Hand-over note after the visit to the robotics institute

The institute runs a student team in the middle-size soccer league and equips partner teams. They need an omnidirectional soccer robot that keeps goal. They want six a year, which students assemble and repair with hand tools.

What they need:
- Class rules: set for play, it fits 500 x 500 mm on the floor and 800 mm in height, and weighs at most 40 kg. Whatever strikes the ball may reach outside during a kick.
- The ball is 220 mm and 430 g. It may enter the robot's outline by 73 mm at most.
- From rest, move 1 m to either side within 1.2 s, still facing the ball.
- Stop 8 m/s shots up to the full 800 mm, with no gap that lets a ball through.
- Keep a stopped ball in front, then kick it at 7 m/s. Be ready again in 10 s. It need not pull the ball backward.
- See the ball all round to 8 m, and measure the goal posts out to 3 m.
- Play 30 minutes on a charge. Packs are changed with the robot standing on its wheels.
- Clear the carpet by 10 mm.
- A stop button ends all driving and kicking while the computer stays on. Any stored high voltage falls below 60 V within 10 s.
- Two people lift it by its upper structure.
- Their software runs on a 170 mm mini-ITX board with IEEE 1394 cameras.

Money: EUR 12,000 a robot, bought parts and our hours included, and no more than EUR 2,000 for tooling over the whole job.

Our side: we are a small machining and sheet-metal workshop. The deburring drum takes parts up to 300 mm; on anything longer, edges are broken separately. We have no casting dies and no hours for long hand fitting.

## Design

**What a goalkeeper has to do**

I size everything at the 40 kg limit. One metre in 1.2 s needs 2 x 1/1.2² = 1.39 m/s², or 56 N sideways. The kicked ball carries 0.5 x 0.43 x 7² = 10.5 J. A shot at 8 m/s brings 13.8 J, worst at the top of the robot.

**Three choices that set the layout**

My reference wheel gives 1.7 N m at 62.5 mm radius, so 27 N at the rim.

| Choice | Option | At the brief's limits | Result |
|---|---|---|---|
| Drive | Two wheels and a castor | Must turn before it moves sideways | Out |
| | Three omni wheels | 41 to 47 N, so 1.3 to 1.4 s | Too slow |
| | Four omni wheels on the diagonals | 4 x 27 x 0.707 = 76 N, so 1.02 s | Taken |
| Kick | Air cylinder, 32 mm at 6 bar | 0.37 normal litres a shot; a 1 l bottle from 10 to 6 bar gives about ten | Out |
| | Coil straight from the pack | 25.9 V / 2.5 ohm = 10 A; the shot wants 45 A | Out |
| | Coil fed by 4.8 mF at 300 V | 216 J stored | Taken |
| View | Four cameras around the body | Four lenses to buy and align | Costs more |
| | One camera under a convex mirror | One all-round picture | Taken |

An 8 mm octagonal deck, its top 100 mm above the floor, carries everything. Gearmotors and packs hang below it. Kicker, boards and computer stand on top. A round recess at the front takes the ball.

**Wheels that take knocks**

| Axis | Needed | Available |
|---|---|---|
| Wheel | 56 N / (4 x 0.707) x 0.0625 m = 1.2 N m | 1.7 N m rated, 6 N m peak |
| Kicker | 10.5 J in the ball | 480 N x 65 mm = 31 J |
| Ball roller | 2.5 N x 22 mm = 0.055 N m at a friction of 1 | 0.08 N m rated |

Each wheel has two rows of eight rollers, set half a pitch apart. It runs on a short shaft in two 6804 bearings, so a blow goes into the 12 mm upright and not into the gearhead. A 5 mm key carries the peak torque: 6 N m / 7.5 mm = 800 N on 9 x 2 mm, or 44 MPa in the aluminium hub. At 40 kg a roller bears 98 N on a 4 x 26.6 mm bush, 0.9 MPa.

**Getting 7 m/s out of a short coil**

The coil lies 141 mm above the floor, higher than the ball's centre at 110 mm, so a straight plunger would press the ball down. The plunger therefore pushes a hanging lever 144 mm below its pivot. The foot meets the ball about 245 mm below the pivot, so it moves 1.7 times as fast: 4.5 m/s becomes 7.7 m/s. It strikes under the centre and lifts the ball.

Bending in the blade reaches about 400 MPa, hence hardened steel. Thick NBR rings catch plunger and lever when a shot misses the ball.

Two sprung arms with driven foam rollers press on the ball's upper back and draw it onto the foot. Each roller turns on its own fixed axle, so a shot bypasses the motor shaft.

**A frame that stops high shots**

Two posts and a top bar of 20 x 20 x 2 mm tube reach 800 mm. I estimate 160 N m at a post's root. That gives 160,000 / 726 mm³ = 220 MPa. Mild steel yields at 235 MPa, so the tube is 42CrMo4. Each foot is screwed through the deck into a 10 mm steel plate, which spreads the moment. Even the whole moment in its section at the front screw makes 160,000 / 525 mm³ = 305 MPa, and S355 yields at 355 MPa. The bar passes 2 mm above the ends of the head's rods, so it can swing when hit.

**Pieces, with no tooling but one mould**

The cost aim rules out cast and injection-moulded structure. Only the rollers, 384 a year, justify a mould.

| Pieces | Material | Process |
|---|---|---|
| Deck, collar, camera and mirror plates | aluminium 6061-T6 | laser-cut, drilled |
| Battery boxes, shelf, panel | aluminium 5052-H32 | laser-cut, bent |
| Uprights | 6061-T6, 12 mm | laser blank, milled |
| Bearing housings, hubs, roller spindles | 6061-T6 | turned |
| Wheel shafts | 42CrMo4 | turned, ground |
| Wheel cores; rings | acetal | turned and milled; laser-cut |
| Rollers | NBR on bronze bushes | moulded |
| Plunger | 11SMnPb30 | turned |
| Kicker blade | 42CrMo4, 42 HRC | laser-cut, bent, hardened |
| Tower legs | S235, 4 mm | laser-cut, bent, coated |
| Posts, bar | 42CrMo4 tube | sawn, drilled |
| Post feet | 42CrMo4, 30 HRC | milled, hardened |
| Hood, quills, sensor housings | PA12 | powder printed |

Deck, rim bands, shelf, tower legs, posts and top bar are too long for the drum, so their edges are broken by milling.

**Bought parts and leads**

I buy gearmotors, packs, cameras, two laser scanners, the mainboard, bearings and connectors. The coil is wound to order. A forward camera adds the high balls that the mirror misses.

There are two 25.9 V rails, and the kicker board makes its 300 V from one of them. Drives and kicker share one pack; the computer has its own, so the stop button can drop the first rail alone. Peak drive current is 4 x 20 + 6.3 + 3 = 89 A, against 105 A from the cells, a 120 A plug and a 150 A relay. The pack's 80 A slow fuse bears that peak only briefly. The two packs' plugs differ. There are no hoses. Camera leads climb two tower legs and are tied to them.

**Build order and repairs**

Rim and bumper go onto the deck first, then solenoid, ball arms and the four finished drives. The shelf follows, then the lever unit on its dowels, the boards, panel, computer, tower and keeper frame. Battery boxes come last.

A drive drops out after five screws and the two plugs of its leads; the front right one also has a cable tie to cut. A pack should come out after its plug and two thumb screws: the box slides 8 mm off its studs, sinks to the floor and leaves under the bumper.

**Check against the brief**

- Floor outline: met, 497 x 486 mm with the arms set for play. With 3 mm to spare, a rest angle about 4 degrees too low breaks the limit, so check the setting before a match. Let down and turned out, they make it 510 mm long.
- Height: 800 mm nominally, with no reserve for tolerances, so the posts and the head's rods must be shortened before release; to be tested on each robot.
- Mass: about 31 kg estimated; to be weighed.
- Ball entry: met. The foot stops the ball 49 mm behind the horns and 60 mm behind the arm tips, of 73 mm allowed.
- 1 m sideways: met by calculation, 1.02 s at 40 kg.
- Gaps: met. The widest, between post and head rods, is 156 mm, and the ball 220 mm.
- 8 m/s shots: not met at the camera head by this estimate; to be tested on the frame. The round at a foot's root may see about 590 MPa, and its steel yields from about 650 MPa, so the estimated 160 N m must first be worked out properly. The frame stands behind the camera head, so a high central shot hits the head first. My 160 N m mean 235 N at the bar; on the head, that makes 59 N x 54 mm / 6.4 mm³ = 500 MPa in each M5 rod, and class 4.8 rod yields at about 320 MPa. The head needs thicker rods or a guard.
- Keeping the ball: to be tested. It depends on foam gripping leather with a friction of about 1.
- Kick of 7 m/s: to be tested.
- Recharge: met by calculation, 216 J / (25.9 V x 3 A) = 2.8 s, plus the charger's losses.
- Ball seen to 8 m, posts to 3 m: to be tested. The scanners are rated for 4 m.
- 30 minutes: 7.5 Ah / 12 A = 37 minutes on an estimated mean current; to be tested.
- Pack change on the wheels: met by calculation for the boxes, to be tested for the drive pack's leads. Set down, a box is 77 mm high, and the wheels can sink 3.5 mm into carpet before their discs bear. A rim at 79 mm all round, its ties 1.2 mm lower, would leave the box 0.8 mm, and 12 mm plates under the posts 3 mm. So the rim is cut out over each box up to 90 mm, with one tie at 88.8 mm, and the plates are 10 mm thick: the box has 82 - 77 = 5 mm, or 1.5 mm on carpet. The drive pack's 6.5 mm leads leave its top 74.5 mm above the floor, so they need 81 mm and would jam under a rim at 79 mm. Under the tie they have 7.8 mm to spare, or 4.3 mm on carpet, and must bend flat in that.
- Floor clearance: met for the body, 15 mm under the boxes, or 11.5 mm with the wheels sunk into carpet. The wheels' own discs clear the floor by 3.5 mm. The institute has yet to say whether its 10 mm cover them; if so, the wheels need smaller discs with thicker rollers, because the roller pins reach too far out for smaller discs alone.
- Stop with computer on, and below 60 V in 10 s: designed for 8 s; to be tested.
- Lifting: met. 392 N x 428 mm / 4 / 726 mm³ = 58 MPa in the bar, where even mild steel bears 235 MPa. The robot tips forward, because the bar sits 86 mm behind its centre. With the centre of mass an estimated 600 mm below the bar, it hangs steady at arctan (86 / 600) = 8 degrees.
- Mini-ITX board and IEEE 1394 cameras: met. The tray has the 170 mm board's four holes, and a three-port card serves both cameras.
- Hand tools: partly met. Drives and packs come out with them, but pressed bearings, dowels and clinch nuts need a press. We press these ourselves and deliver finished units, with a spare wheel spindle and ball roller for each robot, which adds to the cost. We must still ask whether that will do.
- Cost and tooling: not costed; to be worked out against EUR 12,000 and EUR 2,000 before release. Flat and bent sheet, sawn tube, bought drives and a single small mould serve the aim.

design.py (build123d, millimetres) builds the pieces and their assembly, and ends with product, the parts list, where each made piece names the folder of its shop programs. Its other words: bodies: what moves as one, the first standing still; joins: how the copies of a body hold; joints: a tree, each at 0 in the pose drawn; stops: copies that meet at the end of a range; followers: pushed along until they touch; rolls: how it runs on the floor; springs: their two ends; cables: drawn only; order: each copy with the way it comes from, and how far; show: about six seconds of the product at work; along: threaded on before the wire is fixed; yearly: how many are made in a year; spec: the ratings, loads, sizes and flows of such a product; drives: what moves each axis; tools: tool points with their payload. Part 1 of 4:

FILE: design.py
"""Goalkeeper of a middle-size league soccer team: four omni wheels, a solenoid kicker, two ball arms, a mirror camera and a blocking frame.
The robot faces +x."""

from functools import cache
from math import asinh, cos, cosh, degrees, hypot, radians, sin, sinh, sqrt, tan

from build123d import *


# ---- Deck and bumper
DECK_Z, DECK_T = 100, 8
DECK_UNDER = DECK_Z - DECK_T
DECK_FLAT, DECK_DIAGONAL = 226, 238  # from the centre to the sides, and to the edges at the wheels
DECK_CORNER = DECK_DIAGONAL * sqrt(2) - DECK_FLAT
HORN_X, HORN_Y, HORN_R = 230, 106, 13
RECESS_X, RECESS_R = 303, 125  # takes a size 5 ball
SLOT_OUT, SLOT_HALF = 223, 58  # the wheel's slot
WINDOW_AT, WINDOW = (-11, -19), (58, 98)  # the motor leads' window
LEAD_SLOT_AT, LEAD_SLOT = (-8, -180), (32, 22)  # passes a pack's plug
FRONT_HOLE, LEAD_HOLE_D = (99, 54), 16
RIM_LOW, RIM_TOP, BAND_T, BAND_R, BUMPER_T = 79, 101, 3, 4, 6
GATE_TOP, GATE_HALF = 90, 66  # the rim is cut out over each battery box, so that box and leads pass
GATE = [(-GATE_HALF, 0), (GATE_HALF, 0), (GATE_HALF, GATE_TOP, 3), (-GATE_HALF, GATE_TOP, 3)]
BAND_TAB_X, BAND_TAB_W, BAND_TAB_H = DECK_CORNER - 12, 16, 10
EDGE_BREAK = 0.3  # chamfer on the cut edges of deck, bands and tower legs
RIM_END = 66  # along the front edge, from the axle
BUMPER_SCREW_Z, BUMPER_SCREW_X = 86, 72
TIE_W, TIE_T, TIE_PITCH, TIE_HOLE = 4.6, 1.2, 60, 8
TIE_IN = DECK_DIAGONAL - SLOT_OUT
CAP_D, CAP_H, PAD_D, PAD_H, PAD_NECK, PAD_SEAT = 32, 18, 40, 16, 6, 12
CAP_GROOVE_Z, CAP_GROOVE_W, CAP_GROOVE_D = 6, 3, 28

# ---- Drives; _AT sizes run along the axle, from the robot's centre
DRIVE_ANGLES = (-45, 45, 135, 225)  # front right, front left, rear left, rear right
WHEEL_R, ROLLER_R, ROLLER_L, ROLLERS = 62.5, 11, 25, 8
ROLLER_PITCH_R, ROLLER_STEP = WHEEL_R - ROLLER_R, 360 / ROLLERS
GROOVE_W, GROOVE_R, GROOVE_PITCH = 2, 8.5, 6.5
PIN_D, PIN_L, SEAT_W = 4, 35, 3.97  # the pins are pinched in their seats and stand still
PIN_SEAT_L = PIN_L - 0.6  # between the centres of its ends
BUSH_D, BUSH_BORE, BUSH_L = 8, 4.03, 26.6
CORE_AT, CORE_T, CORE_R, CORE_WEB, CORE_RECESS = 180, 30, 59, 10, 52
NOTCH_W, NOTCH_FLOOR, NOTCH_DEPTH, NOTCH_R = 27, 39.5, 13.5, 3.5
RING_T, RING_SCREW_R, WHEEL_POSE = 6, 48, 7
UPRIGHT_AT, UPRIGHT_T, UPRIGHT_W, UPRIGHT_TOP = 156, 12, 35, 272
UPRIGHT_FOOT_W, UPRIGHT_BELOW, UPRIGHT_SCREW_X, RELIEF_W = 76, 36, 31, 7
UPRIGHT_OUT, SHOULDER = UPRIGHT_AT + UPRIGHT_T, DECK_UNDER - WHEEL_R
LEG_GROOVE, LEG_GROOVE_DEPTH, LEG_GROOVE_LOW = 18.4, 4.5, 112
GEAR_D, GEAR_L, GEAR_PILOT, GEAR_PCD, GEAR_SHAFT, GEAR_SHAFT_L = 42, 55.5, 28, 35, 12, 27  # 42 mm planetary gearhead
MOTOR_D, MOTOR_L, ENCODER_D, ENCODER_L = 40, 71, 32, 11.5
SPIGOT_D, SPIGOT_DEPTH, SPIGOT_L = 46, 6, 1.5
SPIGOT_PLAY = 0.4  # the gearhead's shaft centres the spindle before its housing is screwed down
HOUSING_SINK_D, HOUSING_SINK = 8.6, 2.3
HOUSING_FLANGE, HOUSING_FLANGE_T, HOUSING_D, HOUSING_L, HOUSING_PCD, HOUSING_LAND = 68, 5, 42, 24, 56, 29
BEARING_BORE, BEARING_D, BEARING_W, BEARING_SPLIT = 20, 32, 7, 23.8  # 6804
BEARING_SEAT, JOURNAL = BEARING_D - 0.02, BEARING_BORE + 0.01  # N7 and k5
BEARING_AT = (UPRIGHT_OUT + 1, UPRIGHT_OUT + HOUSING_L - BEARING_W)
SPACER_L = BEARING_AT[1] - BEARING_AT[0] - BEARING_W
SHAFT_COLLAR, SHAFT_COLLAR_L, SHAFT_SEAT_L, SHAFT_END, SHAFT_L = 23.5, 6, 22.5, 15, 46.5
SHAFT_AT, SHAFT_BORE_L, SHAFT_RELIEF, SHAFT_RELIEF_L = BEARING_AT[0] - SHAFT_COLLAR_L, 18, 16.5, 4
SHAFT_HOLE, SHAFT_HOLE_L = 11.5, 24  # drilled on past the relief
KEY_W, KEY_L, KEY_AT, KEY_SUNK = 5, 14, 201, 3  # DIN 6885 A
HUB_AT, HUB_BOSS, HUB_FLANGE, HUB_FLANGE_T, HUB_L, HUB_PCD = BEARING_AT[1] + BEARING_W, 23.5, 48, 6, 18.5, 36
HUB_FACE = CORE_AT + CORE_T - CORE_WEB - HUB_AT
WASHER_D, WASHER_T = 20, 4

# ---- Battery boxes, square to the axles
BOX_OUT, BOX_IN, BOX_TIP, BOX_Z, BOX_T, BOX_R = 154, 54, 205, 15, 1.5, 1.5
BOX_SIDE, BOX_MIDDLE = BOX_OUT - BOX_IN, (BOX_OUT + BOX_IN) / sqrt(2)
BOX_EAR_W, BOX_EAR_HOLE, BOX_EAR_AT, BOX_EAR_L = 36, 10, (12, -7), (17, 24)  # the outer and the inner ears
BOX_UNHOOK, BOX_TIP_TOP = 8, 85  # a box slides outward off its studs, sinks to the floor and comes out under the bumper
STUD_HEAD, STUD_HEAD_T, STUD_SHOULDER, STUD_SHOULDER_L, STUD_THREAD_L = 9, 2.5, 5.5, BOX_T + 0.1, 7
KNURL_D, KNURL_T, KNURL_COLLAR, KNURL_H, KNURL_L = 16, 3.5, 8, 9.5, 12  # DIN 464 M4
PACK_W, PACK_H, PACK_CHAMFER, PACK_OUTLET = 95, 70, 19, (20, 10, 3)  # one corner is cut off, so it goes in one way only
FOAM, FOAM_T = (25, 16), 8  # holds a pack down with 70 N

# ---- Kicker
KICK_Z, STROKE = 141, 65
COIL_X, COIL_L, COIL_D, GUIDE_D, GUIDE_BORE = 30, 105, 70, 30, 25
SHIELD_D, SHIELD_T, END_T, END_W, TIE_PCD, END_SCREW_Y, END_LEAD_R = 80, 4, 10, 80, 85.5, 18, 31
END_X = (COIL_X - END_T, COIL_X + COIL_L)
BUFFER_D, BUFFER_BORE, BUFFER_T = 40, 26, 5
STROKE_BUFFER_D, STROKE_BUFFER_T = 50, 20  # damping NBR, 70 Shore A, rebound 25% at most: the plunger's 20 J of a shot that misses the ball squeeze it by 8 mm
COIL_GAP, COIL_PAD_D, COIL_PAD_T, END_LEAD_D = 1.5, 42, 2, 8  # the pads are squeezed into the gaps
PLUNGER_D, PLUNGER_L, PLUNGER_COLLAR, PLUNGER_COLLAR_L = 24.6, 133, STROKE_BUFFER_D, 6
PLUNGER_X = END_X[0] - STROKE_BUFFER_T - STROKE
NOSE_X = PLUNGER_X + PLUNGER_L
PIVOT_X, PIVOT_Z, KICK_POST_W, KICK_POST_T, KICK_POST_TOP, KICK_POST_GAP = 160, 285, 20, 10, 298, 32.2
KICK_POST_Y, KICK_POST_SCREW, KICK_POST_EYE = (KICK_POST_GAP + KICK_POST_T) / 2, 5.5, (-4, 250)
DOWEL, DOWEL_L, PLATE_DOWEL, PLATE_DOWEL_L = 3, 12, 6, 16
TIGHT, SLIP, EASE = -0.02, 0.03, 0.4  # the holes that a dowel is pressed into and slips into, and their lead-in
LEVER_W, LEVER_FRONT, LEVER_BACK, LEVER_LOW, LEVER_TOP, LEVER_TAIL, LEVER_TAIL_T = 30, 11, 9, 57, 13, 58, 10
BLADE_W, BLADE_T, BLADE_R, BLADE_TOP, BLADE_HEEL, BLADE_TIP = 25, 5, 10, 280, 32, (226, 38)
BLADE_X, BLADE_SCREW_Z = PIVOT_X + LEVER_FRONT, (269, 240)
NOSE_BODY, NOSE_HEAD, NOSE_L, NOSE_DOME = END_X[1] + END_T + BUFFER_T - NOSE_X, 30, BLADE_X - NOSE_X, 8
KICK_SPRING_X, KICK_SPRING_D, KICK_SPRING_WIRE, KICK_POCKET = 36, 16, 1.6, 3
SEAT_Z, SEAT_T, SEAT_L, SEAT_SCREW_Z = 205, 26, 46, (5, 21)
LEVER_PIN, LEVER_PIN_L, LEVER_SWING = 8, 52, 26
LEVER_STOP_D, LEVER_STOP_BORE = 36, 19  # damping NBR, 70 Shore A, rebound 25% at most: the lever's 12 J of a shot that misses the ball squeeze it by 14 of its 40 mm
KICK_SPRING_Z = SEAT_Z + SEAT_T - KICK_POCKET
KICK_SPRING_L = PIVOT_Z + LEVER_TOP - LEVER_TAIL_T + KICK_POCKET - KICK_SPRING_Z

# ---- Ball arms
ARM_X, ARM_Y, ARM_Z, ARM_RISE, ARM_LIFT = 146, 70, 31, 19, 26
ARM_SPREAD, ARM_SPREAD_RANGE = (33, 8), (-20, 35)  # right and left, as they are set
# In play the arms are turned inward and their rest nuts lift them. A ball on the kicker's foot lifts them further, and the rollers lie on its upper back with 2.5 N each.
ARM_SPREAD_IN_PLAY, ARM_REST_IN_PLAY, ARM_LIFT_ON_BALL = -18, 15, 21
BASE_W, BASE_H, BASE_CHEEK, BASE_TAIL, BASE_FLOOR, BASE_SLOT, ARM_LOCK_X, ARM_PIN = 26, 39, 11, 33, 11, 12.4, 14, 6
ROCKER_T, ROCKER_FRONT, ROCKER_HALF, ROCKER_TOE, ROCKER_TAIL, ROCKER_SEAT, ROCKER_SCREW = 12, 17, 13, 10, 31, 6, 7
ROCKER_TAIL_T, ROCKER_FORK, ROCKER_FORK_END = 7, 4.4, 16.5
ARM_SPRING_X, ARM_SPRING_D, ARM_SPRING_WIRE, ARM_POCKET, PILOT_L = 24, 10, 0.8, 2, 50
ARM_SPRING_Z = BASE_FLOOR - ARM_POCKET
ARM_SPRING_L = ARM_Z + ROCKER_SEAT - ARM_SPRING_Z
CONE_WASHER = (14, 6.4, 1.5)  # DIN 6796 M6, pressed flat
FLANGE_D, FLANGE_T, FLAT_MOTOR_D, FLAT_MOTOR_L, FLAT_MOTOR_SCREW, FLAT_SHAFT, FLAT_SHAFT_L = 44, 5, 42, 22, 15, 8, 17
FLAT_PILOT, FLAT_PILOT_L, FLAT_SHAFT_FLAT = 13, 1.5, 3
# Each roller runs on a fixed hollow axle, and its motor only turns it, through a quill; _AT sizes run along the arm, from its pivot
AXLE_AT, AXLE_FLANGE_T, AXLE_SHOULDER, AXLE_SHOULDER_L, AXLE_L = ROCKER_FRONT + FLANGE_T + FLAT_MOTOR_L, 4, 19.5, 2, 52
ARM_BEARING_BORE, ARM_BEARING_D, ARM_BEARING_W, ARM_BEARING_SPLIT, ARM_SPACER_L = 17, 26, 5, 19.9, 33  # 6803
ARM_BEARING_AT = [AXLE_AT + AXLE_FLANGE_T + AXLE_SHOULDER_L + k * (ARM_BEARING_W + ARM_SPACER_L) for k in (0, 1)]
CLIP_D, CLIP_GROOVE, CLIP_GROOVE_W, CLIP_T, CLIP_AT = 20.8, 16.2, 1.1, 1, ARM_BEARING_AT[1] + ARM_BEARING_W + 0.05  # DIN 471
SLEEVE_D, SLEEVE_BORE, SLEEVE_L, SLEEVE_AT = 44, 30, 79, AXLE_AT + AXLE_FLANGE_T + 1
SPINDLE_D, SPINDLE_L, SPINDLE_LAND, SPINDLE_MOUTH = SLEEVE_BORE - 0.1, 73, 23.5, ARM_BEARING_D + 0.4
QUILL_AT, QUILL_D, QUILL_HEAD_L, QUILL_LIP, QUILL_PIN_AT, QUILL_PLAY = AXLE_AT + 3, 12, 18, 2, 108, 0.15
QUILL_HOLLOW, QUILL_HOLLOW_L = 17, 12
SENSOR_AT, SENSOR_ACROSS, SENSOR_W, SENSOR_D, SENSOR_H, SENSOR_SCREW, SENSOR_EYE = 196, 82, 32, 16, 22, 11, 5

# ---- Bay
SHELF_Z, SHELF_T, SHELF_R, SHELF_HALF, SHELF_TAB_W, SHELF_DROP = 192, 3, 3, 108, 28, 26
SHELF_SCREW_Z, PANEL_SCREW_X, PANEL_SCREW_Z = SHELF_Z - 18, 30, SHELF_Z + 15
MOUNT_D, MOUNT_H, MOUNT_X, MOUNT_Y = 15, 8, 62, 70
CASE_W, CASE_D, CASE_H, CASE_T, CASE_R, CASE_LIP = 192, 210, 75, 1.5, 1.5, 18
CASE_Z, CASE_SCREW_Y, CASE_SCREW_Z, LID_LIP = SHELF_Z + MOUNT_H, 80, {-1: 66, 1: 11}, 15  # the rear wall is the tray's, the front wall the lid's
ITX, ITX_Z, SHIELD_W, SHIELD_H, SHIELD_Z = 170, 8, 158.75, 44.45, 5.8  # mini-ITX board and ATX connector shield
ITX_HOLES = [(78.65, 10.16), (-78.83, 33.02), (78.65, 165.1), (-78.83, 165.1)]  # mini-ITX holes C, F, H and J, from the middle of the connector edge
ITX_X, ITX_Y = 4, -CASE_D / 2 + CASE_T + 2
SHIELD_X = ITX_X - 8.25
CARD_X, CARD_W, CARD_Z, CARD_H, CARD_SCREW = 30, 84, 61, 12, 48
ROCKER_SWITCH_X, BUTTON_X, LAMP_X = -32, -58, -76
JACK, JACK_PLUG_D, JACK_PLUG_L = (-80, 28), 10, 30  # in the far wall, beside the panel
NOTCH_Y, NOTCH_LOW, NOTCH_HALF, USB_HEADER = -58, 42, 8.5, (-50, -58)  # the USB leads lie in an open notch of the tray, under the lid's lip
RADIO_X, RADIO_Y, RADIO_W, RADIO_D, RADIO_H, RADIO_SCREWS = 40, 72, 120, 55, 40, (10, 70)
ANTENNA_X, ANTENNA_L, ANTENNA_LEAN = -46, 98, 18
BOARD_T = 1.6
MOTOR_BOARD, MOTOR_BOARD_Y, MOTOR_BOARD_LIFT = (160, 72), -82, (20, 35)
RAIL_W, RAIL_T, RAIL_L, RAIL_Y, RAIL_SCREWS = 12, 6, 105, -45, (84, 98)  # both boards slide out on their rails
MOTOR_BOARD_Z = (DECK_Z + RAIL_T + MOTOR_BOARD_LIFT[0], DECK_Z + RAIL_T + sum(MOTOR_BOARD_LIFT) + BOARD_T)
SINK, SINK_Y, SINK_SCREW_X, SINK_PAD = (132, 24, 12), 6, 60, 0.5
KICK_BOARD, KICK_BOARD_Y, KICK_BOARD_LIFT = (156, 75), 82, 14
HOOD, HOOD_T, HOOD_EAR, HOOD_EAR_T = (163, 82, 81), 2, 12, 4  # 5 mm stay free over the vents of capacitors 60 high
HOOD_WINDOW = (15.5, 10)  # passes an XHP-4 or XT30 plug, and no finger
HOOD_SCREWS = [(s * (HOOD[0] - HOOD_EAR) / 2, HOOD[1] / 2 + 6.5) for s in (-1, 1)]
PANEL_Y, PANEL_W, PANEL_T, PANEL_TOP, PANEL_FOOT, PANEL_LEDGE = 127, 136, 3, 280, 26, 56
CONTROL_BOARD, CONTROL_BOARD_Z, CONTROL_LIFT = (120, 60), 196, 8
STOP_X, SWITCH_X, NEON_X, STOP_Y, RELAY_X, FUSE_X, RELAY_Z = -12, -50, 30, 32, 42, -26, 131
RELAY, RELAY_EAR, FUSE_BLOCK, FUSE_EAR = (46, 34, 32), 23, (62, 44, 26), 36
PLUG_AT, PLUG_TURN, PLUG, PLUG_SCREW, PLUG_FOOT = (-70, -186), -30, (20, 16, 14), (-7, 12.5), 3  # each half of the logic pack's connector
DRIVE_PLUG_AT, DRIVE_PLUG, DRIVE_PLUG_SCREW = (73, 180), (14, 24, 22), 17  # each half of the drive pack's; it pulls out upward
GUIDE_AT, GUIDE, GUIDE_FOOT, GUIDE_SCREWS, GUIDE_EYE = (91, -116), (16, 3, 78), 30, (13, 24), (50, 24, 10)
SCANNER_X, SCANNER_AT, SCANNER_ACROSS, SCANNER_Z, SCANNER_W, SCANNER_SCREW = -196, 203, 44, 224, 50, 20  # one behind the rear wheels, one over the front left wheel
SCANNER_PLATE_L, SCANNER_PLATE_T, SCANNER_PLATE_SCREW = 84, 3, 34
BOARD_EDGE = 5
# The mouths of the boards' sockets, from each board's middle
MOTOR_SOCKETS = {"motor a": (-32, -36), "motor b": (32, -36), "encoder a": (-54, -36), "encoder b": (54, -36), "supply": (-80, -17.5), "bus in": (-80, 18), "bus out": (-80, 0.5)}
KICKER_SOCKETS = {"supply": (-78, 0), "signal": (-78, -19.5), "coil": (-22, -37.5), "lamp": (-4, -37.5)}
CONTROL_SOCKETS = {"logic": (42, 23), "stop": (12, 23), "compass": (-4, 23), "right roller": (-22, 23), "left roller": (-41, 23), "usb": (49, 0),
                   "relay": (43, -23), "drive": (-52, 4), "bus": (20, -23), "kicker": (-1, -23), "right sensor": (-23, -23), "left sensor": (-41, -23)}
COMPASS_SOCKET = (22, 12)

# ---- Tower and head
LEG_W, LEG_T, LEG_R, LEG_FOOT, LEG_KNEE, LEG_TOP_AT, LEG_TAB_END, LEG_SCREW_Z = 18, 4, 4, 231, 290, 77, 54, (263, 242)
REAR_KNEE = (114, 345)
LEG_LEAD_D, LEG_TIE_Z, UPRIGHT_TIE_Z = 5, (420, 515), 196
LEG_AT = UPRIGHT_OUT - LEG_GROOVE_DEPTH + LEG_T / 2
ROD_HALF, ROD_TOP, FRONT_ROD_L, REAR_ROD_L = 45, 778, 230, 330
COLLAR_Z, COLLAR_T, COLLAR_W, COLLAR_WINDOW, LONG_NUT = 563, 6, 108, (40, 56), 25
HEAD_T, HEAD_BAR, HEAD_L, HEAD_WEB, CAMERA_PLATE_Z, MIRROR_PLATE_Z = 10, 16, 106, 56, 621, 748
CAMERA, CAMERA_SCREW, LENS_HOLE, LENS_D, LENS_L = (29, 44, 75), (10, 18), 31, 30, 49
MIRROR_D, MIRROR_H, MIRROR_SPIGOT, MIRROR_SPIGOT_L = 56, 21, 12, 6
MIRROR_A, PUPIL_Z = 28, 660  # a hyperboloid with its outer focus in the lens's pupil; the horizon lies 1.7 inside the rim
MIRROR_B = sqrt((MIRROR_PLATE_Z - MIRROR_H - PUPIL_Z - MIRROR_A) ** 2 - MIRROR_A**2)
CUP_D, CUP_H, CUP_WALL, CUP_FLOOR = 54, 12, 3, 5
TOP_Z, TOP_T, TOP_PLATE = MIRROR_PLATE_Z + HEAD_T + CUP_H, 2, (116, 150)
LEDGE_Z, LEDGE_T, LEDGE_X, LEDGE_HALF = 461, 3, (-62, 18), 54
FRONT_CAMERA, FRONT_CAMERA_X, FRONT_CAMERA_SCREW, FRONT_LENS_D, FRONT_LENS_L = (30, 29, 29), -14, 9, 37, 56
CARRIER_X, CARRIER_T, CARRIER_W, CARRIER_LOW, CARRIER_END = -56, 2, 104, 345, -36
COMPASS_BOARD, COMPASS_Z, COMPASS_LIFT = (70, 46), 374, 8

# ---- Keeper frame; a shot at its top swings it over the head
FRAME_X, FRAME_Y, FRAME_TOP, TUBE, TUBE_T, TUBE_R = -86, 214, 800, 20, 2, 3
FOOT_L, FOOT_W, FOOT_T, FOOT_SCREW_X, FOOT_SCREW_IN, PLUG_W, PLUG_L = 44, 22, 8, 16, 3, 15.7, 40
FOOT_PLUG_L, PLUG_ROOT_R, POST_LIFT = 60, 2, 1.5  # the post ends above the round at the plug's root
BACKING_T, BACKING_BACK, BACKING_FRONT, BACKING_TOE = 10, 24, 32, 44  # the plate under each foot, from the post's middle
BACKING_OUT, BACKING_KNEE, BACKING_IN = 3.5, 14, 34
TUBE_SCREWS = (12, 30)  # from each plug's shoulder
POST_L, BAR_L = FRAME_TOP - TUBE - DECK_Z - FOOT_T - POST_LIFT, 2 * FRAME_Y - TUBE

# ---- Threads and standard fasteners
PITCH = {3: 0.5, 4: 0.7, 5: 0.8, 6: 1, 8: 1.25}
TAP_DRILL = {3: 2.5, 4: 3.3, 5: 4.2, 6: 5, 8: 6.8}
CLEAR = {3: 3.4, 4: 4.5, 5: 5.5, 6: 6.6}
SUNK = {3: 6.8, 4: 9}
HEADS = {  # diameter, height, key
    "ISO4762": {3: (5.5, 3, 2.5), 4: (7, 4, 3), 5: (8.5, 5, 4), 6: (10, 6, 5)},
    "ISO7380": {3: (5.7, 1.65, 2), 4: (7.6, 2.2, 2.5), 5: (9.5, 2.75, 3), 6: (10.5, 3.3, 4)},
    "ISO10642": {3: (6.72, 1.86, 2), 4: (8.96, 2.48, 2.5)},
    "TAPPING": {2.9: (5.5, 2.4, 2), 4.2: (8, 3.5, 3)},
}
NUTS = {4: (7, 3.2), 5: (8, 4.7)}
CLINCH = {3: (4.2, 6.3, 1.5), 4: (5.4, 7.9, 2), 5: (6.4, 8.7, 2)}  # hole, diameter, height
NUT_H = NUTS[5][1]
POINT = 0.3  # height of a drill's point, in diameters
UP, DOWN = (0, 0, 1), (0, 0, -1)
ON = (Align.CENTER, Align.CENTER, Align.MIN)
UNDER = (Align.CENTER, Align.CENTER, Align.MAX)
FLIP = Rot(180, 0, 0)


# ---- Sketch and hole helpers
def bends_of(points, closed):
    """For each corner (x, y, radius) of a line: where its rounding starts, its middle and where it ends."""
    out = []
    for k, p in enumerate(points):
        here = Vector(p[0], p[1])
        if len(p) < 3 or not p[2] or not closed and k in (0, len(points) - 1):
            out.append((here, None, here))
            continue
        back, on = ((Vector(*q[:2]) - here).normalized() for q in (points[k - 1], points[(k + 1) % len(points)]))
        half = radians(back.get_angle(on)) / 2
        reach = p[2] / tan(half)
        out.append((here + back * reach, here + (back + on).normalized() * (p[2] / sin(half) - p[2]), here + on * reach))
    return out


def outline(points):
    """A face through corners (x, y) or (x, y, radius)."""
    if sum(a[0] * b[1] - a[1] * b[0] for a, b in zip(points, points[1:] + points[:1])) < 0:
        points = points[::-1]
    corners, edges = bends_of(points, True), []
    for (start, middle, end), following in zip(corners, corners[1:] + corners[:1]):
        if middle is not None:
            edges.append(Edge.make_three_point_arc(start, middle, end))
        if (following[0] - end).length > 1e-6:
            edges.append(Edge.make_line(end, following[0]))
    return Face(Wire(edges))


def strip(points, t, r):
    """The section of bent sheet, t thick, along a middle line; r is the inside radius."""
    line, sides = [Vector(*p) for p in points], ([], [])
    ways = [(b - a).normalized() for a, b in zip(line, line[1:])]
    for p, before, after in zip(line, ways[:1] + ways, ways + ways[-1:]):
        left = Vector(-before.Y - after.Y, before.X + after.X) / (1 + before.dot(after))
        turn = before.cross(after).Z
        for side, way in zip(sides, (1, -1)):
            q = p + left * (way * t / 2)
            side.append((q.X, q.Y, 0 if abs(turn) < 1e-6 else r if turn * way > 0 else r + t))
    return outline(sides[0] + sides[1][::-1])


def spun(points):
    """The half section (radius, z) of a round piece, ready to revolve about z."""
    return Plane.XZ * outline(points)


def polar(r, angle):
    return r * cos(radians(angle)), r * sin(radians(angle))


def diagonal(angle, along, across=0):
    """A point so far along an axle, and so far to its left."""
    (x, y), (u, v) = polar(along, angle), polar(across, angle + 90)
    return x + u, y + v


def corners(x, y):
    return [(-x, -y), (x, -y), (x, y), (-x, y)]


def board_holes(size):
    return corners(size[0] / 2 - BOARD_EDGE, size[1] / 2 - BOARD_EDGE)


def facing(at, way, x_dir=None):
    """A place whose z points along way."""
    return Plane(origin=at, x_dir=x_dir, z_dir=way).location


def plain(at, along, d, depth):
    return {"at": tuple(at), "along": tuple(along), "d": d, "depth": depth}


def through(at, along, d, t):
    return plain(at, along, d, t + 0.5)


def sunk(at, along, size, t):
    return {**through(at, along, CLEAR[size], t), "countersink": SUNK[size]}


def reamed(at, along, d, t):
    return {**plain(at, along, round(d - 0.2, 1), t + 1.5), "ream": d, "countersink": round(d + 2 * EASE, 1)}


def far_mouth(hole, t):
    """The lead-in at the other end of a reamed hole."""
    return {**plain(Vector(hole["at"]) + Vector(hole["along"]) * t, -Vector(hole["along"]), hole["d"], 1), "countersink": hole["countersink"]}


def tapped(at, along, size, depth):
    return {**plain(at, along, TAP_DRILL[size], depth + 3 * PITCH[size]), "tap": size, "tap_depth": depth}


def tapped_through(at, along, size, t):
    return tapped(at, along, size, t + 2.5 * PITCH[size])


def clinched(at, along, size, t):
    return through(at, along, CLINCH[size][0], t)


def drilling(holes):
    """What a table of holes takes away."""
    cuts = []
    for h in holes:
        r = h.get("ream", h["d"]) / 2
        mouth = h.get("tap", 2 * r) / 2
        side = [(h["countersink"] / 2, 0), (mouth, h["countersink"] / 2 - mouth)] if "countersink" in h else [(mouth, 0)]
        if "tap" in h:
            side += [(mouth, h["tap_depth"]), (r, h["tap_depth"])]
        shape = spun([(0, 0), *side, (r, h["depth"]), (0, h["depth"] + 2 * r * POINT)])
        cuts.append(Solid.revolve(shape, 360, Axis.Z).moved(facing(h["at"], h["along"])))
    return cuts


def seats(holes, lift=0):
    """The places of the screws that go into these holes, their heads so far outside."""
    return [facing(Vector(h["at"]) - Vector(h["along"]) * lift, -Vector(h["along"])) for h in holes]


def behind(holes, t):
    """The places of the nuts behind these holes."""
    return [facing(Vector(h["at"]) + Vector(h["along"]) * t, h["along"]) for h in holes]


def threads(holes):
    return [{"male": False, "d": h["tap"], "pitch": PITCH[h["tap"]], "from": list(h["at"]), "to": list(Vector(h["at"]) + Vector(h["along"]) * h["tap_depth"])} for h in holes]


# ---- Where the groups stand
AXLES = [facing((0, 0, WHEEL_R), (*polar(1, a), 0), (*polar(1, a + 90), 0)) for a in DRIVE_ANGLES]  # z along the axle, y up
WHEELS = [axle * Rot(0, 0, WHEEL_POSE) for axle in AXLES]
ROWS = [Pos(0, 0, CORE_T), Rot(0, 0, ROLLER_STEP / 2) * FLIP]  # the core's outer and inner face, z outward
ROW_PLACES = [wheel * Pos(0, 0, CORE_AT) * row for wheel in WHEELS for row in ROWS]
ROLLER_PLACES = [row * Rot(0, 0, k * ROLLER_STEP) * Pos(ROLLER_PITCH_R, 0, PIN_D / 2 - SEAT_W) * Rot(90, 0, 0) for row in ROW_PLACES for k in range(ROLLERS)]
SIDES = (-1, 1)  # right, left
HALF_TURNS = [Rot(0, 0, 0), Rot(0, 0, 180)]
BOXES = [turn * Pos(0, -BOX_MIDDLE, BOX_Z) * Rot(0, 0, -135) for turn in HALF_TURNS]  # the tip lies between +x and +y
ARM_BASES = [Pos(ARM_X, s * ARM_Y, DECK_Z) * Rot(0, 0, s * spread) for s, spread in zip(SIDES, ARM_SPREAD)]
ROCKERS = [base * Pos(0, 0, ARM_Z) * Rot(90, 0, 0) for base in ARM_BASES]  # z along the pivot, y up
ARM_LINE = facing((0, 0, 0), (*polar(1, ARM_RISE), 0), (0, 0, -1))
ARMS = [rocker * ARM_LINE for rocker in ROCKERS]  # z along the roller
SENSORS = [Pos(*diagonal(45 * s, SENSOR_AT, -s * SENSOR_ACROSS), DECK_UNDER) * Rot(0, 0, -45 * s) for s in SIDES]  # x toward the ball
SOLENOID = facing((0, 0, KICK_Z), (1, 0, 0), (0, 1, 0))  # z along the plunger, y up
LEVER = Pos(PIVOT_X, 0, PIVOT_Z) * Rot(90, 0, 0)  # z along the pivot, y up
KICK_POSTS = [Pos(PIVOT_X, s * KICK_POST_Y, DECK_Z) for s in SIDES]
FEET = [turn for turn in (Pos(FRAME_X, -FRAME_Y, DECK_Z), Pos(FRAME_X, FRAME_Y, DECK_Z) * Rot(0, 0, 180))]  # -y outward
BACKINGS = [Pos(FRAME_X, -FRAME_Y, DECK_UNDER - BACKING_T), Pos(FRAME_X, FRAME_Y, DECK_UNDER) * FLIP]  # -y outward
LOGIC_PLUG, DRIVE_SOCKET = Pos(*PLUG_AT, DECK_Z) * Rot(0, 0, PLUG_TURN), Pos(*DRIVE_PLUG_AT, DECK_Z)
LEAD_SLOTS = [turn * Pos(*LEAD_SLOT_AT, DECK_Z) for turn in HALF_TURNS]
RAILS = [facing((s * (MOTOR_BOARD[0] / 2 - BOARD_EDGE), RAIL_Y, DECK_Z + RAIL_T / 2), (0, -1, 0), (1, 0, 0)) for s in SIDES]  # z along the rail, y up
CASE = Pos(0, 0, CASE_Z)
PANEL = facing((0, PANEL_Y + PANEL_T, 0), (0, 1, 0), (-1, 0, 0))  # its outer face, y up
CARRIER = facing((CARRIER_X, 0, COMPASS_Z), (-1, 0, 0), (0, -1, 0))  # its back, y up
RODS = corners(ROD_HALF, ROD_HALF)
REAR_RODS = [p for p in RODS if p[0] < 0]


def spot(place, x=0, y=0, z=0):
    return tuple((place * Pos(x, y, z)).position)


def heading(place, x=0, y=0, z=1):
    return tuple((place * Pos(x, y, z)).position - place.position)


def rim_place(side, edge, along):
    """A place at floor height on an edge of the deck (0 front, 1 side, 2 rear corner, 3 rear), x outward; along runs forward."""
    angle, reach = side * 45 * (edge + 1), DECK_FLAT if edge % 2 else DECK_DIAGONAL
    return Pos(*diagonal(angle, reach, -side * along), 0) * Rot(0, 0, angle)


def rim_line(side, out):
    """The corners of the rim from a horn to the middle of the rear, so far outside the deck."""
    flat = DECK_FLAT + out
    corner = (DECK_DIAGONAL + out) * sqrt(2) - flat
    return [diagonal(45 * side, DECK_DIAGONAL + out, -side * RIM_END), (corner, side * flat), (-corner, side * flat), (-flat, side * corner), (-flat, side)]


BAND_SCREWS = {s: [rim_place(s, e, a) for e, a in ((0, 60), (0, -62), (1, 35), (1, -35), (2, 68), (2, -68), (3, 85), (3, 25))] for s in SIDES}  # none weakens the strip at a wheel's slot
BUMPER_SCREWS = {s: [rim_place(s, e, a) for e, a in ((0, -70), (1, BUMPER_SCREW_X), (1, -BUMPER_SCREW_X))] for s in SIDES}
SLOT_TIES = [rim_place(s, e, way * a) for s in SIDES for e, way in ((0, 1), (2, -1)) for a in (-48, 20)]
HOLE_TIES = [rim_place(s, 3, TIE_PITCH) for s in SIDES]
SIDE_TIES = [rim_place(s, 1, 0) for s in SIDES]  # over the battery boxes
OUTER_EARS, INNER_EARS = ([(s * (BOX_SIDE / 2 + BOX_EAR_HOLE), at), (at, s * (BOX_SIDE / 2 + BOX_EAR_HOLE))] for s, at in zip((1, -1), BOX_EAR_AT))


def in_deck(points, size, tap=False, below=False):
    face, way = (DECK_UNDER, UP) if below else (DECK_Z, DOWN)
    return [tapped_through((*p[:2], face), way, size, DECK_T) if tap else through((*p[:2], face), way, CLEAR.get(size, size), DECK_T) for p in points]


DECK_HOLES = {
    "upright": in_deck([diagonal(a, UPRIGHT_AT + UPRIGHT_T / 2, s * UPRIGHT_SCREW_X) for a in DRIVE_ANGLES for s in SIDES], 5),
    "box stud": in_deck([spot(box, *ear) for box in BOXES for ear in INNER_EARS], 4, tap=True, below=True),
    "box": in_deck([spot(box, *ear) for box in BOXES for ear in OUTER_EARS], 4),
    "scanner": in_deck([(SCANNER_X, s * SCANNER_PLATE_SCREW) for s in SIDES], 4, tap=True, below=True),
    "solenoid": in_deck([(x + END_T / 2, s * END_SCREW_Y) for x in END_X for s in SIDES], 5, below=True),
    "kicker post": in_deck([spot(post, s * KICK_POST_SCREW) for post in KICK_POSTS for s in SIDES], 5, below=True),
    "dowel": [reamed(spot(post), DOWN, DOWEL + SLIP, DECK_T) for post in KICK_POSTS] + [reamed((END_X[1] + END_T / 2, 0, DECK_Z), DOWN, PLATE_DOWEL + SLIP, DECK_T)],
    "arm": in_deck([spot(base) for base in ARM_BASES], 6.4, below=True),
    "horn": in_deck([(HORN_X, s * HORN_Y) for s in SIDES], 5),
    "sensor": in_deck([spot(sensor, 0, s * SENSOR_SCREW) for sensor in SENSORS for s in SIDES], 3),
    "foot": in_deck([spot(foot, s * FOOT_SCREW_X, FOOT_SCREW_IN) for foot in FEET for s in SIDES], 6),
    "rail": in_deck([spot(rail, z=z) for rail in RAILS for z in RAIL_SCREWS], 4, tap=True),
    "hood": in_deck([(x, KICK_BOARD_Y + y) for x, y in HOOD_SCREWS], 3, tap=True),
    "panel": in_deck([(s * PANEL_SCREW_X, PANEL_Y + PANEL_FOOT - 8) for s in SIDES], 4, tap=True),
    "plug": in_deck([spot(LOGIC_PLUG, PLUG_SCREW[0], s * PLUG_SCREW[1]) for s in SIDES], 3, tap=True),
    "socket": in_deck([spot(DRIVE_SOCKET, 0, s * DRIVE_PLUG_SCREW) for s in SIDES], 3, tap=True),
    "guide": in_deck([(GUIDE_AT[0], GUIDE_AT[1] + y) for y in GUIDE_SCREWS], 3, tap=True),
    "band": [tapped(spot(p, z=DECK_Z - DECK_T / 2), heading(p, -1, 0, 0), 3, 9) for s in SIDES for p in BAND_SCREWS[s]],
}


# ---- Chassis
def make_deck():
    with BuildPart() as deck:
        with BuildSketch(Plane.XY.offset(DECK_UNDER)) as plan:
            tip = diagonal(45, DECK_DIAGONAL, -(HORN_X - HORN_Y) / sqrt(2))
            left = [tip, (DECK_CORNER, DECK_FLAT, 6), (-DECK_CORNER, DECK_FLAT, 6), (-DECK_FLAT, DECK_CORNER, 6)]
            add(outline(left + [(x, -y, *r) for x, y, *r in left[::-1]]))
            with Locations((RECESS_X, 0)):
                Circle(RECESS_R, mode=Mode.SUBTRACT)
            with Locations([(HORN_X, s * HORN_Y) for s in SIDES]):
                Circle(HORN_R)
            with Locations((BLADE_X + 17, 0)):  # the blade's way
                RectangleRounded(40, BLADE_W + 4, 3, mode=Mode.SUBTRACT)
            with PolarLocations((UPRIGHT_OUT + SLOT_OUT) / 2, 4, 45):
                RectangleRounded(SLOT_OUT - UPRIGHT_OUT, 2 * SLOT_HALF, 5, mode=Mode.SUBTRACT)
            with PolarLocations(UPRIGHT_OUT - 0.3, 4, 45):
                Rectangle(2 * UPRIGHT_T, UPRIGHT_W + 0.6, mode=Mode.SUBTRACT)
            with Locations(WINDOW_AT):
                RectangleRounded(*WINDOW, 3, mode=Mode.SUBTRACT)
            with Locations([spot(slot)[:2] for slot in LEAD_SLOTS]):
                RectangleRounded(*LEAD_SLOT, 3, mode=Mode.SUBTRACT)
            with Locations(FRONT_HOLE):
                Circle(LEAD_HOLE_D / 2, mode=Mode.SUBTRACT)
            with Locations((END_X[0] + END_T / 2, 0)):  # for the dowel of the solenoid's rear plate
                SlotCenterToCenter(2, PLATE_DOWEL + 0.2, mode=Mode.SUBTRACT)
            with Locations([spot(tie, -TIE_IN - sqrt(TIE_HOLE**2 - TIE_W**2) / 2)[:2] for tie in HOLE_TIES + SIDE_TIES]):
                Circle(TIE_HOLE / 2, mode=Mode.SUBTRACT)
            play = degrees(0.5 / ARM_LOCK_X)  # the arms' lock screws stop at the ends of these slots
            low, high = ARM_SPREAD_RANGE[0] + play, ARM_SPREAD_RANGE[1] - play
            for s in SIDES:
                ends = [Vector(ARM_X, s * ARM_Y) - Vector(polar(ARM_LOCK_X, s * a)) for a in (low, (low + high) / 2, high)]
                SlotArc(Edge.make_three_point_arc(*ends), 6, mode=Mode.SUBTRACT)
        extrude(amount=DECK_T)
        add(drilling(sum(DECK_HOLES.values(), [])), mode=Mode.SUBTRACT)
    return deck.part


def band_holes(side):
    return [sunk(spot(p, BAND_T, 0, DECK_Z - DECK_T / 2), heading(p, -1, 0, 0), 3, BAND_T) for p in BAND_SCREWS[side]]


def bumper_holes(side):
    return [through(spot(p, BAND_T + BUMPER_T, 0, BUMPER_SCREW_Z), heading(p, -1, 0, 0), CLEAR[4], BAND_T + BUMPER_T) for p in BUMPER_SCREWS[side]]


def make_right_band():
    with BuildPart() as band:
        extrude(Pos(0, 0, RIM_LOW) * strip(rim_line(-1, BAND_T / 2), BAND_T, BAND_R), RIM_TOP - RIM_LOW)
        for s in SIDES:  # pointed tabs
            x = s * BAND_TAB_X
            extrude(Plane.XZ.offset(DECK_FLAT) * outline([(x - BAND_TAB_W / 2, RIM_LOW), (x, RIM_LOW - BAND_TAB_H, 1.5), (x + BAND_TAB_W / 2, RIM_LOW)]), BAND_T)
        extrude(Plane.XZ * outline(GATE), 2 * DECK_FLAT, both=True, mode=Mode.SUBTRACT)
        add(drilling(band_holes(-1) + bumper_holes(-1)), mode=Mode.SUBTRACT)
    return band.part


def make_left_band():
    right = make_right_band()
    with BuildPart() as band:
        mirror(right, Plane.XZ)
    return band.part


def make_bumper():
    middle = BAND_T + BUMPER_T / 2
    with BuildPart() as bumper:
        extrude(Pos(0, 0, RIM_LOW) * strip(rim_line(-1, middle)[:-1] + rim_line(1, middle)[-2::-1], BUMPER_T, BAND_R + BAND_T), RIM_TOP - RIM_LOW)
        extrude(Plane.XZ * outline(GATE), 2 * DECK_FLAT, both=True, mode=Mode.SUBTRACT)
        add(drilling(bumper_holes(-1) + bumper_holes(1)), mode=Mode.SUBTRACT)
    return bumper.part


def tie_part(bundle, head):
    """A cable tie drawn tight round an outline in the xz plane; its head stands on a point of the outline's top."""
    with BuildPart() as tie:
        with BuildSketch(Plane.XZ):
            add(outline(bundle))
            offset(amount=TIE_T)
            add(outline(bundle), mode=Mode.SUBTRACT)
        extrude(amount=TIE_W / 2, both=True)
        with Locations((head[0], 0, head[1] + TIE_T)):
            Box(7, 7, 4.5, align=ON)
    return tie.part


def make_cable_tie(low):
    out = BAND_T + BUMPER_T
    return tie_part([(-TIE_IN, RIM_TOP), (out, RIM_TOP), (out, low), (0, low), (-TIE_IN, DECK_UNDER)], (5 - TIE_IN, RIM_TOP))


def make_leg_tie():
    lead, r = LEG_W / 2 + LEG_LEAD_D + 1, LEG_LEAD_D / 2 + 0.5
    half = [(-LEG_W / 2, LEG_T / 2), (LEG_W / 2, LEG_T / 2), (LEG_W / 2 + 1, r), (lead, r, r - 0.5)]
    return tie_part(half + [(x, -z, *rest) for x, z, *rest in half[::-1]], (-3, LEG_T / 2))


def make_upright_tie():
    return tie_part(corners(UPRIGHT_W / 2, UPRIGHT_T / 2), (0, UPRIGHT_T / 2))


CAP_SECTION = [(CLEAR[5] / 2, 0), (CAP_D / 2 - 4, 0), (CAP_D / 2, 4), (CAP_D / 2, CAP_H, 7), (5, CAP_H), (5, CAP_H - 6), (CLEAR[5] / 2, CAP_H - 6)]
PAD_SECTION = [(CLEAR[5] / 2, 0), (HORN_R - 1, 0), (HORN_R - 1, PAD_NECK), (PAD_D / 2, PAD_NECK, 4), (PAD_D / 2, PAD_NECK + PAD_H, 6), (7, PAD_NECK + PAD_H), (7, PAD_SEAT), (CLEAR[5] / 2, PAD_SEAT)]


def make_horn_cap():
    with BuildPart() as cap:
        revolve(spun(CAP_SECTION), Axis.Z)
        with BuildSketch(Plane.XY.offset(CAP_GROOVE_Z)):
            Circle(CAP_D)
            Circle(CAP_GROOVE_D / 2, mode=Mode.SUBTRACT)
        extrude(amount=CAP_GROOVE_W, mode=Mode.SUBTRACT)
    return cap.part


def make_horn_pad():
    with BuildPart() as pad:
        revolve(spun(PAD_SECTION), Axis.Z)
    return pad.part


BOX_NUT_HOLES = [clinched((*ear, DECK_UNDER - BOX_Z), DOWN, 4, BOX_T) for ear in OUTER_EARS]


def make_battery_box():
    half, high, bend = BOX_SIDE / 2, DECK_UNDER - BOX_Z, BOX_T + BOX_R
    tip = BOX_TIP - BOX_MIDDLE
    flat, cut = half - bend, (tip - bend) * sqrt(2) - half + bend
    with BuildPart() as box:
        extrude(outline([(-flat, -flat), (flat, -flat), (flat, cut), (cut, flat), (-flat, flat)]), BOX_T)
        short = (flat - cut) / sqrt(2)
        outer, inner = zip(BOX_EAR_AT, BOX_EAR_L)
        for angle, reach, start, end, hand, ear in ((0, half, -flat, cut, 1, outer), (45, tip, -short, short, 0, None), (90, half, -cut, flat, -1, outer), (180, half, -flat, flat, -1, inner), (270, half, -flat, flat, 1, inner)):
            across = Rot(0, 0, angle) * Plane.XZ.location
            wall = reach - BOX_T / 2
            top = high - bend if ear else BOX_TIP_TOP - BOX_Z
            extrude(across * Pos(0, 0, -end + 0.3) * strip([(reach - bend, BOX_T / 2), (wall, BOX_T / 2), (wall, top)], BOX_T, BOX_R), end - start - 0.6)
            if ear:
                section = strip([(wall, top), (wall, high - BOX_T / 2), (reach + ear[1], high - BOX_T / 2)], BOX_T, BOX_R)
                extrude(across * Pos(0, 0, -hand * ear[0]) * section, BOX_EAR_W / 2, both=True)
        with BuildSketch(Plane.XY.offset(high)):  # keyholes for the studs
            with Locations([Pos(*ear) * Rot(0, 0, -135) for ear in INNER_EARS]):
                SlotCenterPoint((BOX_UNHOOK / 2, 0), (0, 0), STUD_SHOULDER + 0.5)
                with Locations((BOX_UNHOOK, 0)):
                    Circle(STUD_HEAD / 2 + 0.4)
        extrude(amount=-BOX_T, mode=Mode.SUBTRACT)
        add(drilling(BOX_NUT_HOLES), mode=Mode.SUBTRACT)
    return box.part


def make_box_stud():
    with BuildPart() as stud:
        revolve(spun([(0, -STUD_THREAD_L), (1.6, -STUD_THREAD_L), (2, 0.4 - STUD_THREAD_L), (2, 0), (STUD_SHOULDER / 2, 0), (STUD_SHOULDER / 2, STUD_SHOULDER_L), (STUD_HEAD / 2 - 1, STUD_SHOULDER_L),
                      (STUD_HEAD / 2, STUD_SHOULDER_L + 0.6), (STUD_HEAD / 2, STUD_SHOULDER_L + STUD_HEAD_T), (0, STUD_SHOULDER_L + STUD_HEAD_T)]), Axis.Z)
        with BuildSketch(Plane.XY.offset(STUD_SHOULDER_L + STUD_HEAD_T)):
            RegularPolygon(1.25, 6, major_radius=False)
        extrude(amount=-2, mode=Mode.SUBTRACT)
    return stud.part


def make_box_screw():
    with BuildPart() as screw:
        revolve(spun([(0, -KNURL_L), (1.6, -KNURL_L), (2, 0.4 - KNURL_L), (2, 0), (KNURL_COLLAR / 2, 0), (KNURL_COLLAR / 2, KNURL_H - KNURL_T, 1), (KNURL_D / 2, KNURL_H - KNURL_T), (KNURL_D / 2, KNURL_H, 0.5), (0, KNURL_H)]), Axis.Z)
    return screw.part


def make_pack():
    half = PACK_W / 2
    with BuildPart() as pack:
        extrude(outline([(-half, -half, 4), (half, -half, 4), (half, half - PACK_CHAMFER), (half - PACK_CHAMFER, half), (-half, half, 4)]), PACK_H)
        with Locations(BOXES[0].inverse() * Pos(*LEAD_SLOT_AT, BOX_Z + PACK_H)):  # the outlet of its leads
            Box(*PACK_OUTLET, align=ON)
    return pack.part


def make_pack_pad():
    with BuildPart() as pad:
        with BuildSketch():
            RectangleRounded(*FOAM, 3)
        extrude(amount=FOAM_T)
    return pad.part


def make_plug():
    """The half of the logic pack's connector that is screwed to the deck."""
    with BuildPart() as plug:
        Box(*PLUG, align=(Align.MAX, Align.CENTER, Align.MIN))
        chamfer(plug.edges().filter_by(Axis.X).group_by(Axis.Z)[-1], 3)
        with Locations((0, 0, PLUG[2] / 2)):
            Box(10, PLUG[1] - 4, PLUG[2] - 6, mode=Mode.SUBTRACT)
        with BuildSketch():  # its ears keep the screws away from both poles
            with Locations((PLUG_SCREW[0], 0)):
                SlotCenterToCenter(2 * PLUG_SCREW[1], 8, rotation=90)
                with GridLocations(0, 2 * PLUG_SCREW[1], 1, 2):
                    Circle(CLEAR[3] / 2, mode=Mode.SUBTRACT)
        extrude(amount=PLUG_FOOT)
    return plug.part


def make_logic_plug():
    with BuildPart() as plug:
        with Locations((0, 0, 1)):
            Box(PLUG[0], PLUG[1], PLUG[2] - 1, align=(Align.MIN, Align.CENTER, Align.MIN))
        chamfer(plug.edges().filter_by(Axis.X).group_by(Axis.Z)[-1], 3)
        with Locations((0, 0, PLUG[2] / 2)):
            Box(9.6, PLUG[1] - 4.1, PLUG[2] - 6.1)
    return plug.part


def keyed(inset):
    """The section of the drive pack's connector, so far inside its shell."""
    x, y = DRIVE_PLUG[0] / 2 - inset, DRIVE_PLUG[1] / 2 - inset
    return outline([(-x, -y, 1), (x, -y, 1), (x, y - 3), (x - 3, y), (3 - x, y), (-x, y - 3)])

def make_drive_socket():
    with BuildPart() as socket:
        with BuildSketch():
            RectangleRounded(DRIVE_PLUG[0], 2 * DRIVE_PLUG_SCREW + 9, 4)
            with GridLocations(0, 2 * DRIVE_PLUG_SCREW, 1, 2):
                Circle(CLEAR[3] / 2, mode=Mode.SUBTRACT)
        extrude(amount=PLUG_FOOT)
        extrude(keyed(0), DRIVE_PLUG[2])
        extrude(Pos(0, 0, DRIVE_PLUG[2]) * keyed(1.5), -10, mode=Mode.SUBTRACT)
    return socket.part


def make_drive_plug():
    with BuildPart() as plug:
        extrude(keyed(0), DRIVE_PLUG[2])
        extrude(keyed(1.55), -9.8)
    return plug.part


def make_cable_guide():
    width, t, high = GUIDE
    with BuildPart() as guide:
        extrude(Plane.YZ * outline([(0, 0), (GUIDE_FOOT, 0), (GUIDE_FOOT, t, 1), (t, t, 5), (t, high, 1), (0, high, 1)]), width / 2, both=True)
        with BuildSketch(Plane.XZ):
            with Locations((0, GUIDE_EYE[0])):
                SlotOverall(*GUIDE_EYE[1:], rotation=90)
        extrude(amount=-t, mode=Mode.SUBTRACT)
        with Locations([(0, y, t) for y in GUIDE_SCREWS]):
            Hole(CLEAR[3] / 2 + 0.1)
    return guide.part


def make_grommet(wall):
    r = LEAD_HOLE_D / 2
    with BuildPart() as grommet:
        revolve(spun([(r - 1.2, -wall - 2), (r - 0.4, -wall - 2), (r + 0.6, -wall), (r, -wall), (r, 0), (r + 1.5, 0), (r + 1.5, 1.5), (r - 1.2, 1.5, 1)]), Axis.Z)
    return grommet.part


def make_trim(width, depth):
    with BuildPart() as trim:
        with BuildSketch():
            RectangleRounded(width - 0.1, depth - 0.1, 3)
        extrude(amount=-DECK_T - 1)
        with BuildSketch():
            RectangleRounded(width + 3, depth + 3, 4)
        extrude(amount=1)
        with BuildSketch():
            RectangleRounded(width - 2, depth - 2, 2)
        extrude(amount=2 * DECK_T, both=True, mode=Mode.SUBTRACT)
    return trim.part


SCANNER_HOLES = [tapped((s * SCANNER_SCREW, s * SCANNER_SCREW, 0), DOWN, 3, 6) for s in SIDES]


def make_scanner():
    with BuildPart() as scanner:
        Box(SCANNER_W, SCANNER_W, 41, align=UNDER)
        fillet(scanner.edges().filter_by(Axis.Z), 3)
        revolve(spun([(0, -41), (22, -41), (22, -47), (20, -47), (18, -70, 3), (0, -70)]), Axis.Z)
        add(drilling(SCANNER_HOLES), mode=Mode.SUBTRACT)
    return scanner.part


SCANNER_PLATE_HOLES = [sunk((*h["at"][:2], SCANNER_PLATE_T), DOWN, 3, SCANNER_PLATE_T) for h in SCANNER_HOLES]


def make_scanner_plate():
    with BuildPart() as plate:
        with BuildSketch():
            RectangleRounded(SCANNER_W + 4, SCANNER_PLATE_L, 4)
            with GridLocations(0, 2 * SCANNER_PLATE_SCREW, 1, 2):
                Circle(CLEAR[4] / 2, mode=Mode.SUBTRACT)
        extrude(amount=SCANNER_PLATE_T)
        add(drilling(SCANNER_PLATE_HOLES), mode=Mode.SUBTRACT)
    return plate.part


BRACKET_AT = LEG_AT + LEG_T
BRACKET_THREADS = [tapped_through((SCANNER_AT, SCANNER_ACROSS + s * SCANNER_PLATE_SCREW, SCANNER_Z), DOWN, 4, LEG_T) for s in SIDES]
BRACKET_HOLES = [through((BRACKET_AT + LEG_T / 2, 0, z), (-1, 0, 0), CLEAR[5], LEG_T) for z in LEG_SCREW_Z]


def make_scanner_bracket():
    middle = SCANNER_Z - LEG_T / 2
    with BuildPart() as bracket:
        extrude(Plane.XZ * strip([(BRACKET_AT, UPRIGHT_TOP), (BRACKET_AT, middle), (SCANNER_AT, middle)], LEG_T, LEG_R), LEG_W / 2, both=True)
        with BuildSketch(Plane.XY.offset(SCANNER_Z)):
            with Locations((SCANNER_AT, -LEG_W / 2)):
                RectangleRounded(LEG_W, SCANNER_ACROSS + (SCANNER_PLATE_L + LEG_W) / 2, 4, align=(Align.CENTER, Align.MIN))
        extrude(amount=-LEG_T)
        add(drilling(BRACKET_THREADS + BRACKET_HOLES), mode=Mode.SUBTRACT)
    return bracket.part


# ---- Drives
UPRIGHT_HOLES = {
    "gearhead": [through((*polar(GEAR_PCD / 2, a), UPRIGHT_T - SPIGOT_DEPTH), DOWN, CLEAR[4], UPRIGHT_T - SPIGOT_DEPTH) for a in (0, 90, 180, 270)],
    "housing": [tapped_through((*polar(HOUSING_PCD / 2, a), UPRIGHT_T), DOWN, 4, UPRIGHT_T) for a in (45, 135, 225, 315)],
    "leg": [tapped_through((0, z - WHEEL_R, UPRIGHT_T - LEG_GROOVE_DEPTH), DOWN, 5, UPRIGHT_T - LEG_GROOVE_DEPTH) for z in LEG_SCREW_Z],
    "shelf": [through((0, SHELF_SCREW_Z - WHEEL_R, UPRIGHT_T - LEG_GROOVE_DEPTH), DOWN, CLEAR[5], UPRIGHT_T - LEG_GROOVE_DEPTH)],
    "deck": [tapped((s * UPRIGHT_SCREW_X, SHOULDER, UPRIGHT_T / 2), (0, -1, 0), 5, 14) for s in SIDES],
}


def upright_outline(shoulder=SHOULDER):
    neck, top = UPRIGHT_W / 2, UPRIGHT_TOP - WHEEL_R
    right = [(UPRIGHT_FOOT_W / 2, -UPRIGHT_BELOW, 20), (UPRIGHT_FOOT_W / 2, shoulder), (neck + RELIEF_W, shoulder), (neck + RELIEF_W, SHOULDER - 3, 2), (neck, SHOULDER - 3, 2), (neck, top, 1)]
    return right + [(-x, *rest) for x, *rest in right[::-1]]


def make_upright():
    with BuildPart() as upright:
        extrude(outline(upright_outline()), UPRIGHT_T)
        with BuildSketch(Plane.XY.offset(UPRIGHT_T)):  # the tower leg's groove
            with Locations((0, UPRIGHT_TOP - WHEEL_R)):
                RectangleRounded(LEG_GROOVE, 2 * (UPRIGHT_TOP - LEG_GROOVE_LOW), 6.5)
        extrude(amount=-LEG_GROOVE_DEPTH, mode=Mode.SUBTRACT)
        with Locations((0, 0, UPRIGHT_T)):
            CounterBoreHole(GEAR_PILOT / 2 + 0.02, SPIGOT_D / 2, SPIGOT_DEPTH)
        Cone(GEAR_PILOT / 2 + EASE, GEAR_PILOT / 2, EASE, align=ON, mode=Mode.SUBTRACT)
        add(drilling(sum(UPRIGHT_HOLES.values(), [])), mode=Mode.SUBTRACT)
    return upright.part


GEAR_HOLES = [tapped((*h["at"][:2], 0), DOWN, 4, 10) for h in UPRIGHT_HOLES["gearhead"]]


def make_gearmotor():
    motor, encoder = -GEAR_L - MOTOR_L, -GEAR_L - MOTOR_L - ENCODER_L
    with BuildPart() as unit:
        revolve(spun([(0, -10), (GEAR_SHAFT / 2 + 0.03, -10), (GEAR_SHAFT / 2 + 0.03, 2), (GEAR_PILOT / 2 - 0.3, 2), (GEAR_PILOT / 2, 1.7), (GEAR_PILOT / 2, 0), (GEAR_D / 2, 0), (GEAR_D / 2, -GEAR_L),
                      (MOTOR_D / 2, -GEAR_L), (MOTOR_D / 2, motor, 1), (ENCODER_D / 2, motor), (ENCODER_D / 2, encoder, 2), (0, encoder)]), Axis.Z)
        add(drilling(GEAR_HOLES), mode=Mode.SUBTRACT)
    return unit.part


def make_gear_shaft():
    with BuildPart() as shaft:
        revolve(spun([(0, -9.95), (GEAR_SHAFT / 2, -9.95), (GEAR_SHAFT / 2, GEAR_SHAFT_L - 0.5), (GEAR_SHAFT / 2 - 0.5, GEAR_SHAFT_L), (0, GEAR_SHAFT_L)]), Axis.Z)
        with BuildSketch(Plane.YZ):  # its 4 mm key
            with Locations((0, 16)):
                SlotOverall(16, 4, rotation=90)
        extrude(amount=GEAR_SHAFT / 2 + 1.5)
    return shaft.part


HOUSING_HOLES = [through((*h["at"][:2], HOUSING_FLANGE_T - HOUSING_SINK), DOWN, CLEAR[4], HOUSING_FLANGE_T - HOUSING_SINK) for h in UPRIGHT_HOLES["housing"]]
SPIGOT_R = (SPIGOT_D - SPIGOT_PLAY) / 2
SEAT_ENDS = (BEARING_AT[0] + BEARING_W - UPRIGHT_OUT, BEARING_AT[1] - UPRIGHT_OUT)
HOUSING_SECTION = [
    (BEARING_D / 2 + 0.5, -SPIGOT_L), (SPIGOT_R - EASE, -SPIGOT_L), (SPIGOT_R, EASE - SPIGOT_L), (SPIGOT_R, 0), (HOUSING_FLANGE / 2, 0), (HOUSING_FLANGE / 2, HOUSING_FLANGE_T),
    (HOUSING_D / 2, HOUSING_FLANGE_T, 0.5), (HOUSING_D / 2, HOUSING_L - 0.5), (HOUSING_D / 2 - 0.5, HOUSING_L), (BEARING_D / 2 + 0.5, HOUSING_L), (BEARING_SEAT / 2, HOUSING_L - 0.5),
    (BEARING_SEAT / 2, SEAT_ENDS[1]), (HOUSING_LAND / 2, SEAT_ENDS[1]), (HOUSING_LAND / 2, SEAT_ENDS[0]), (BEARING_SEAT / 2, SEAT_ENDS[0]), (BEARING_SEAT / 2, 0.5 - SPIGOT_L)]


def make_bearing_housing():
    with BuildPart() as housing:
        revolve(spun(HOUSING_SECTION), Axis.Z)
        with Locations([h["at"] for h in HOUSING_HOLES]):
            Cylinder(HOUSING_SINK_D / 2, HOUSING_SINK, align=ON, mode=Mode.SUBTRACT)
        add(drilling(HOUSING_HOLES), mode=Mode.SUBTRACT)
    return housing.part
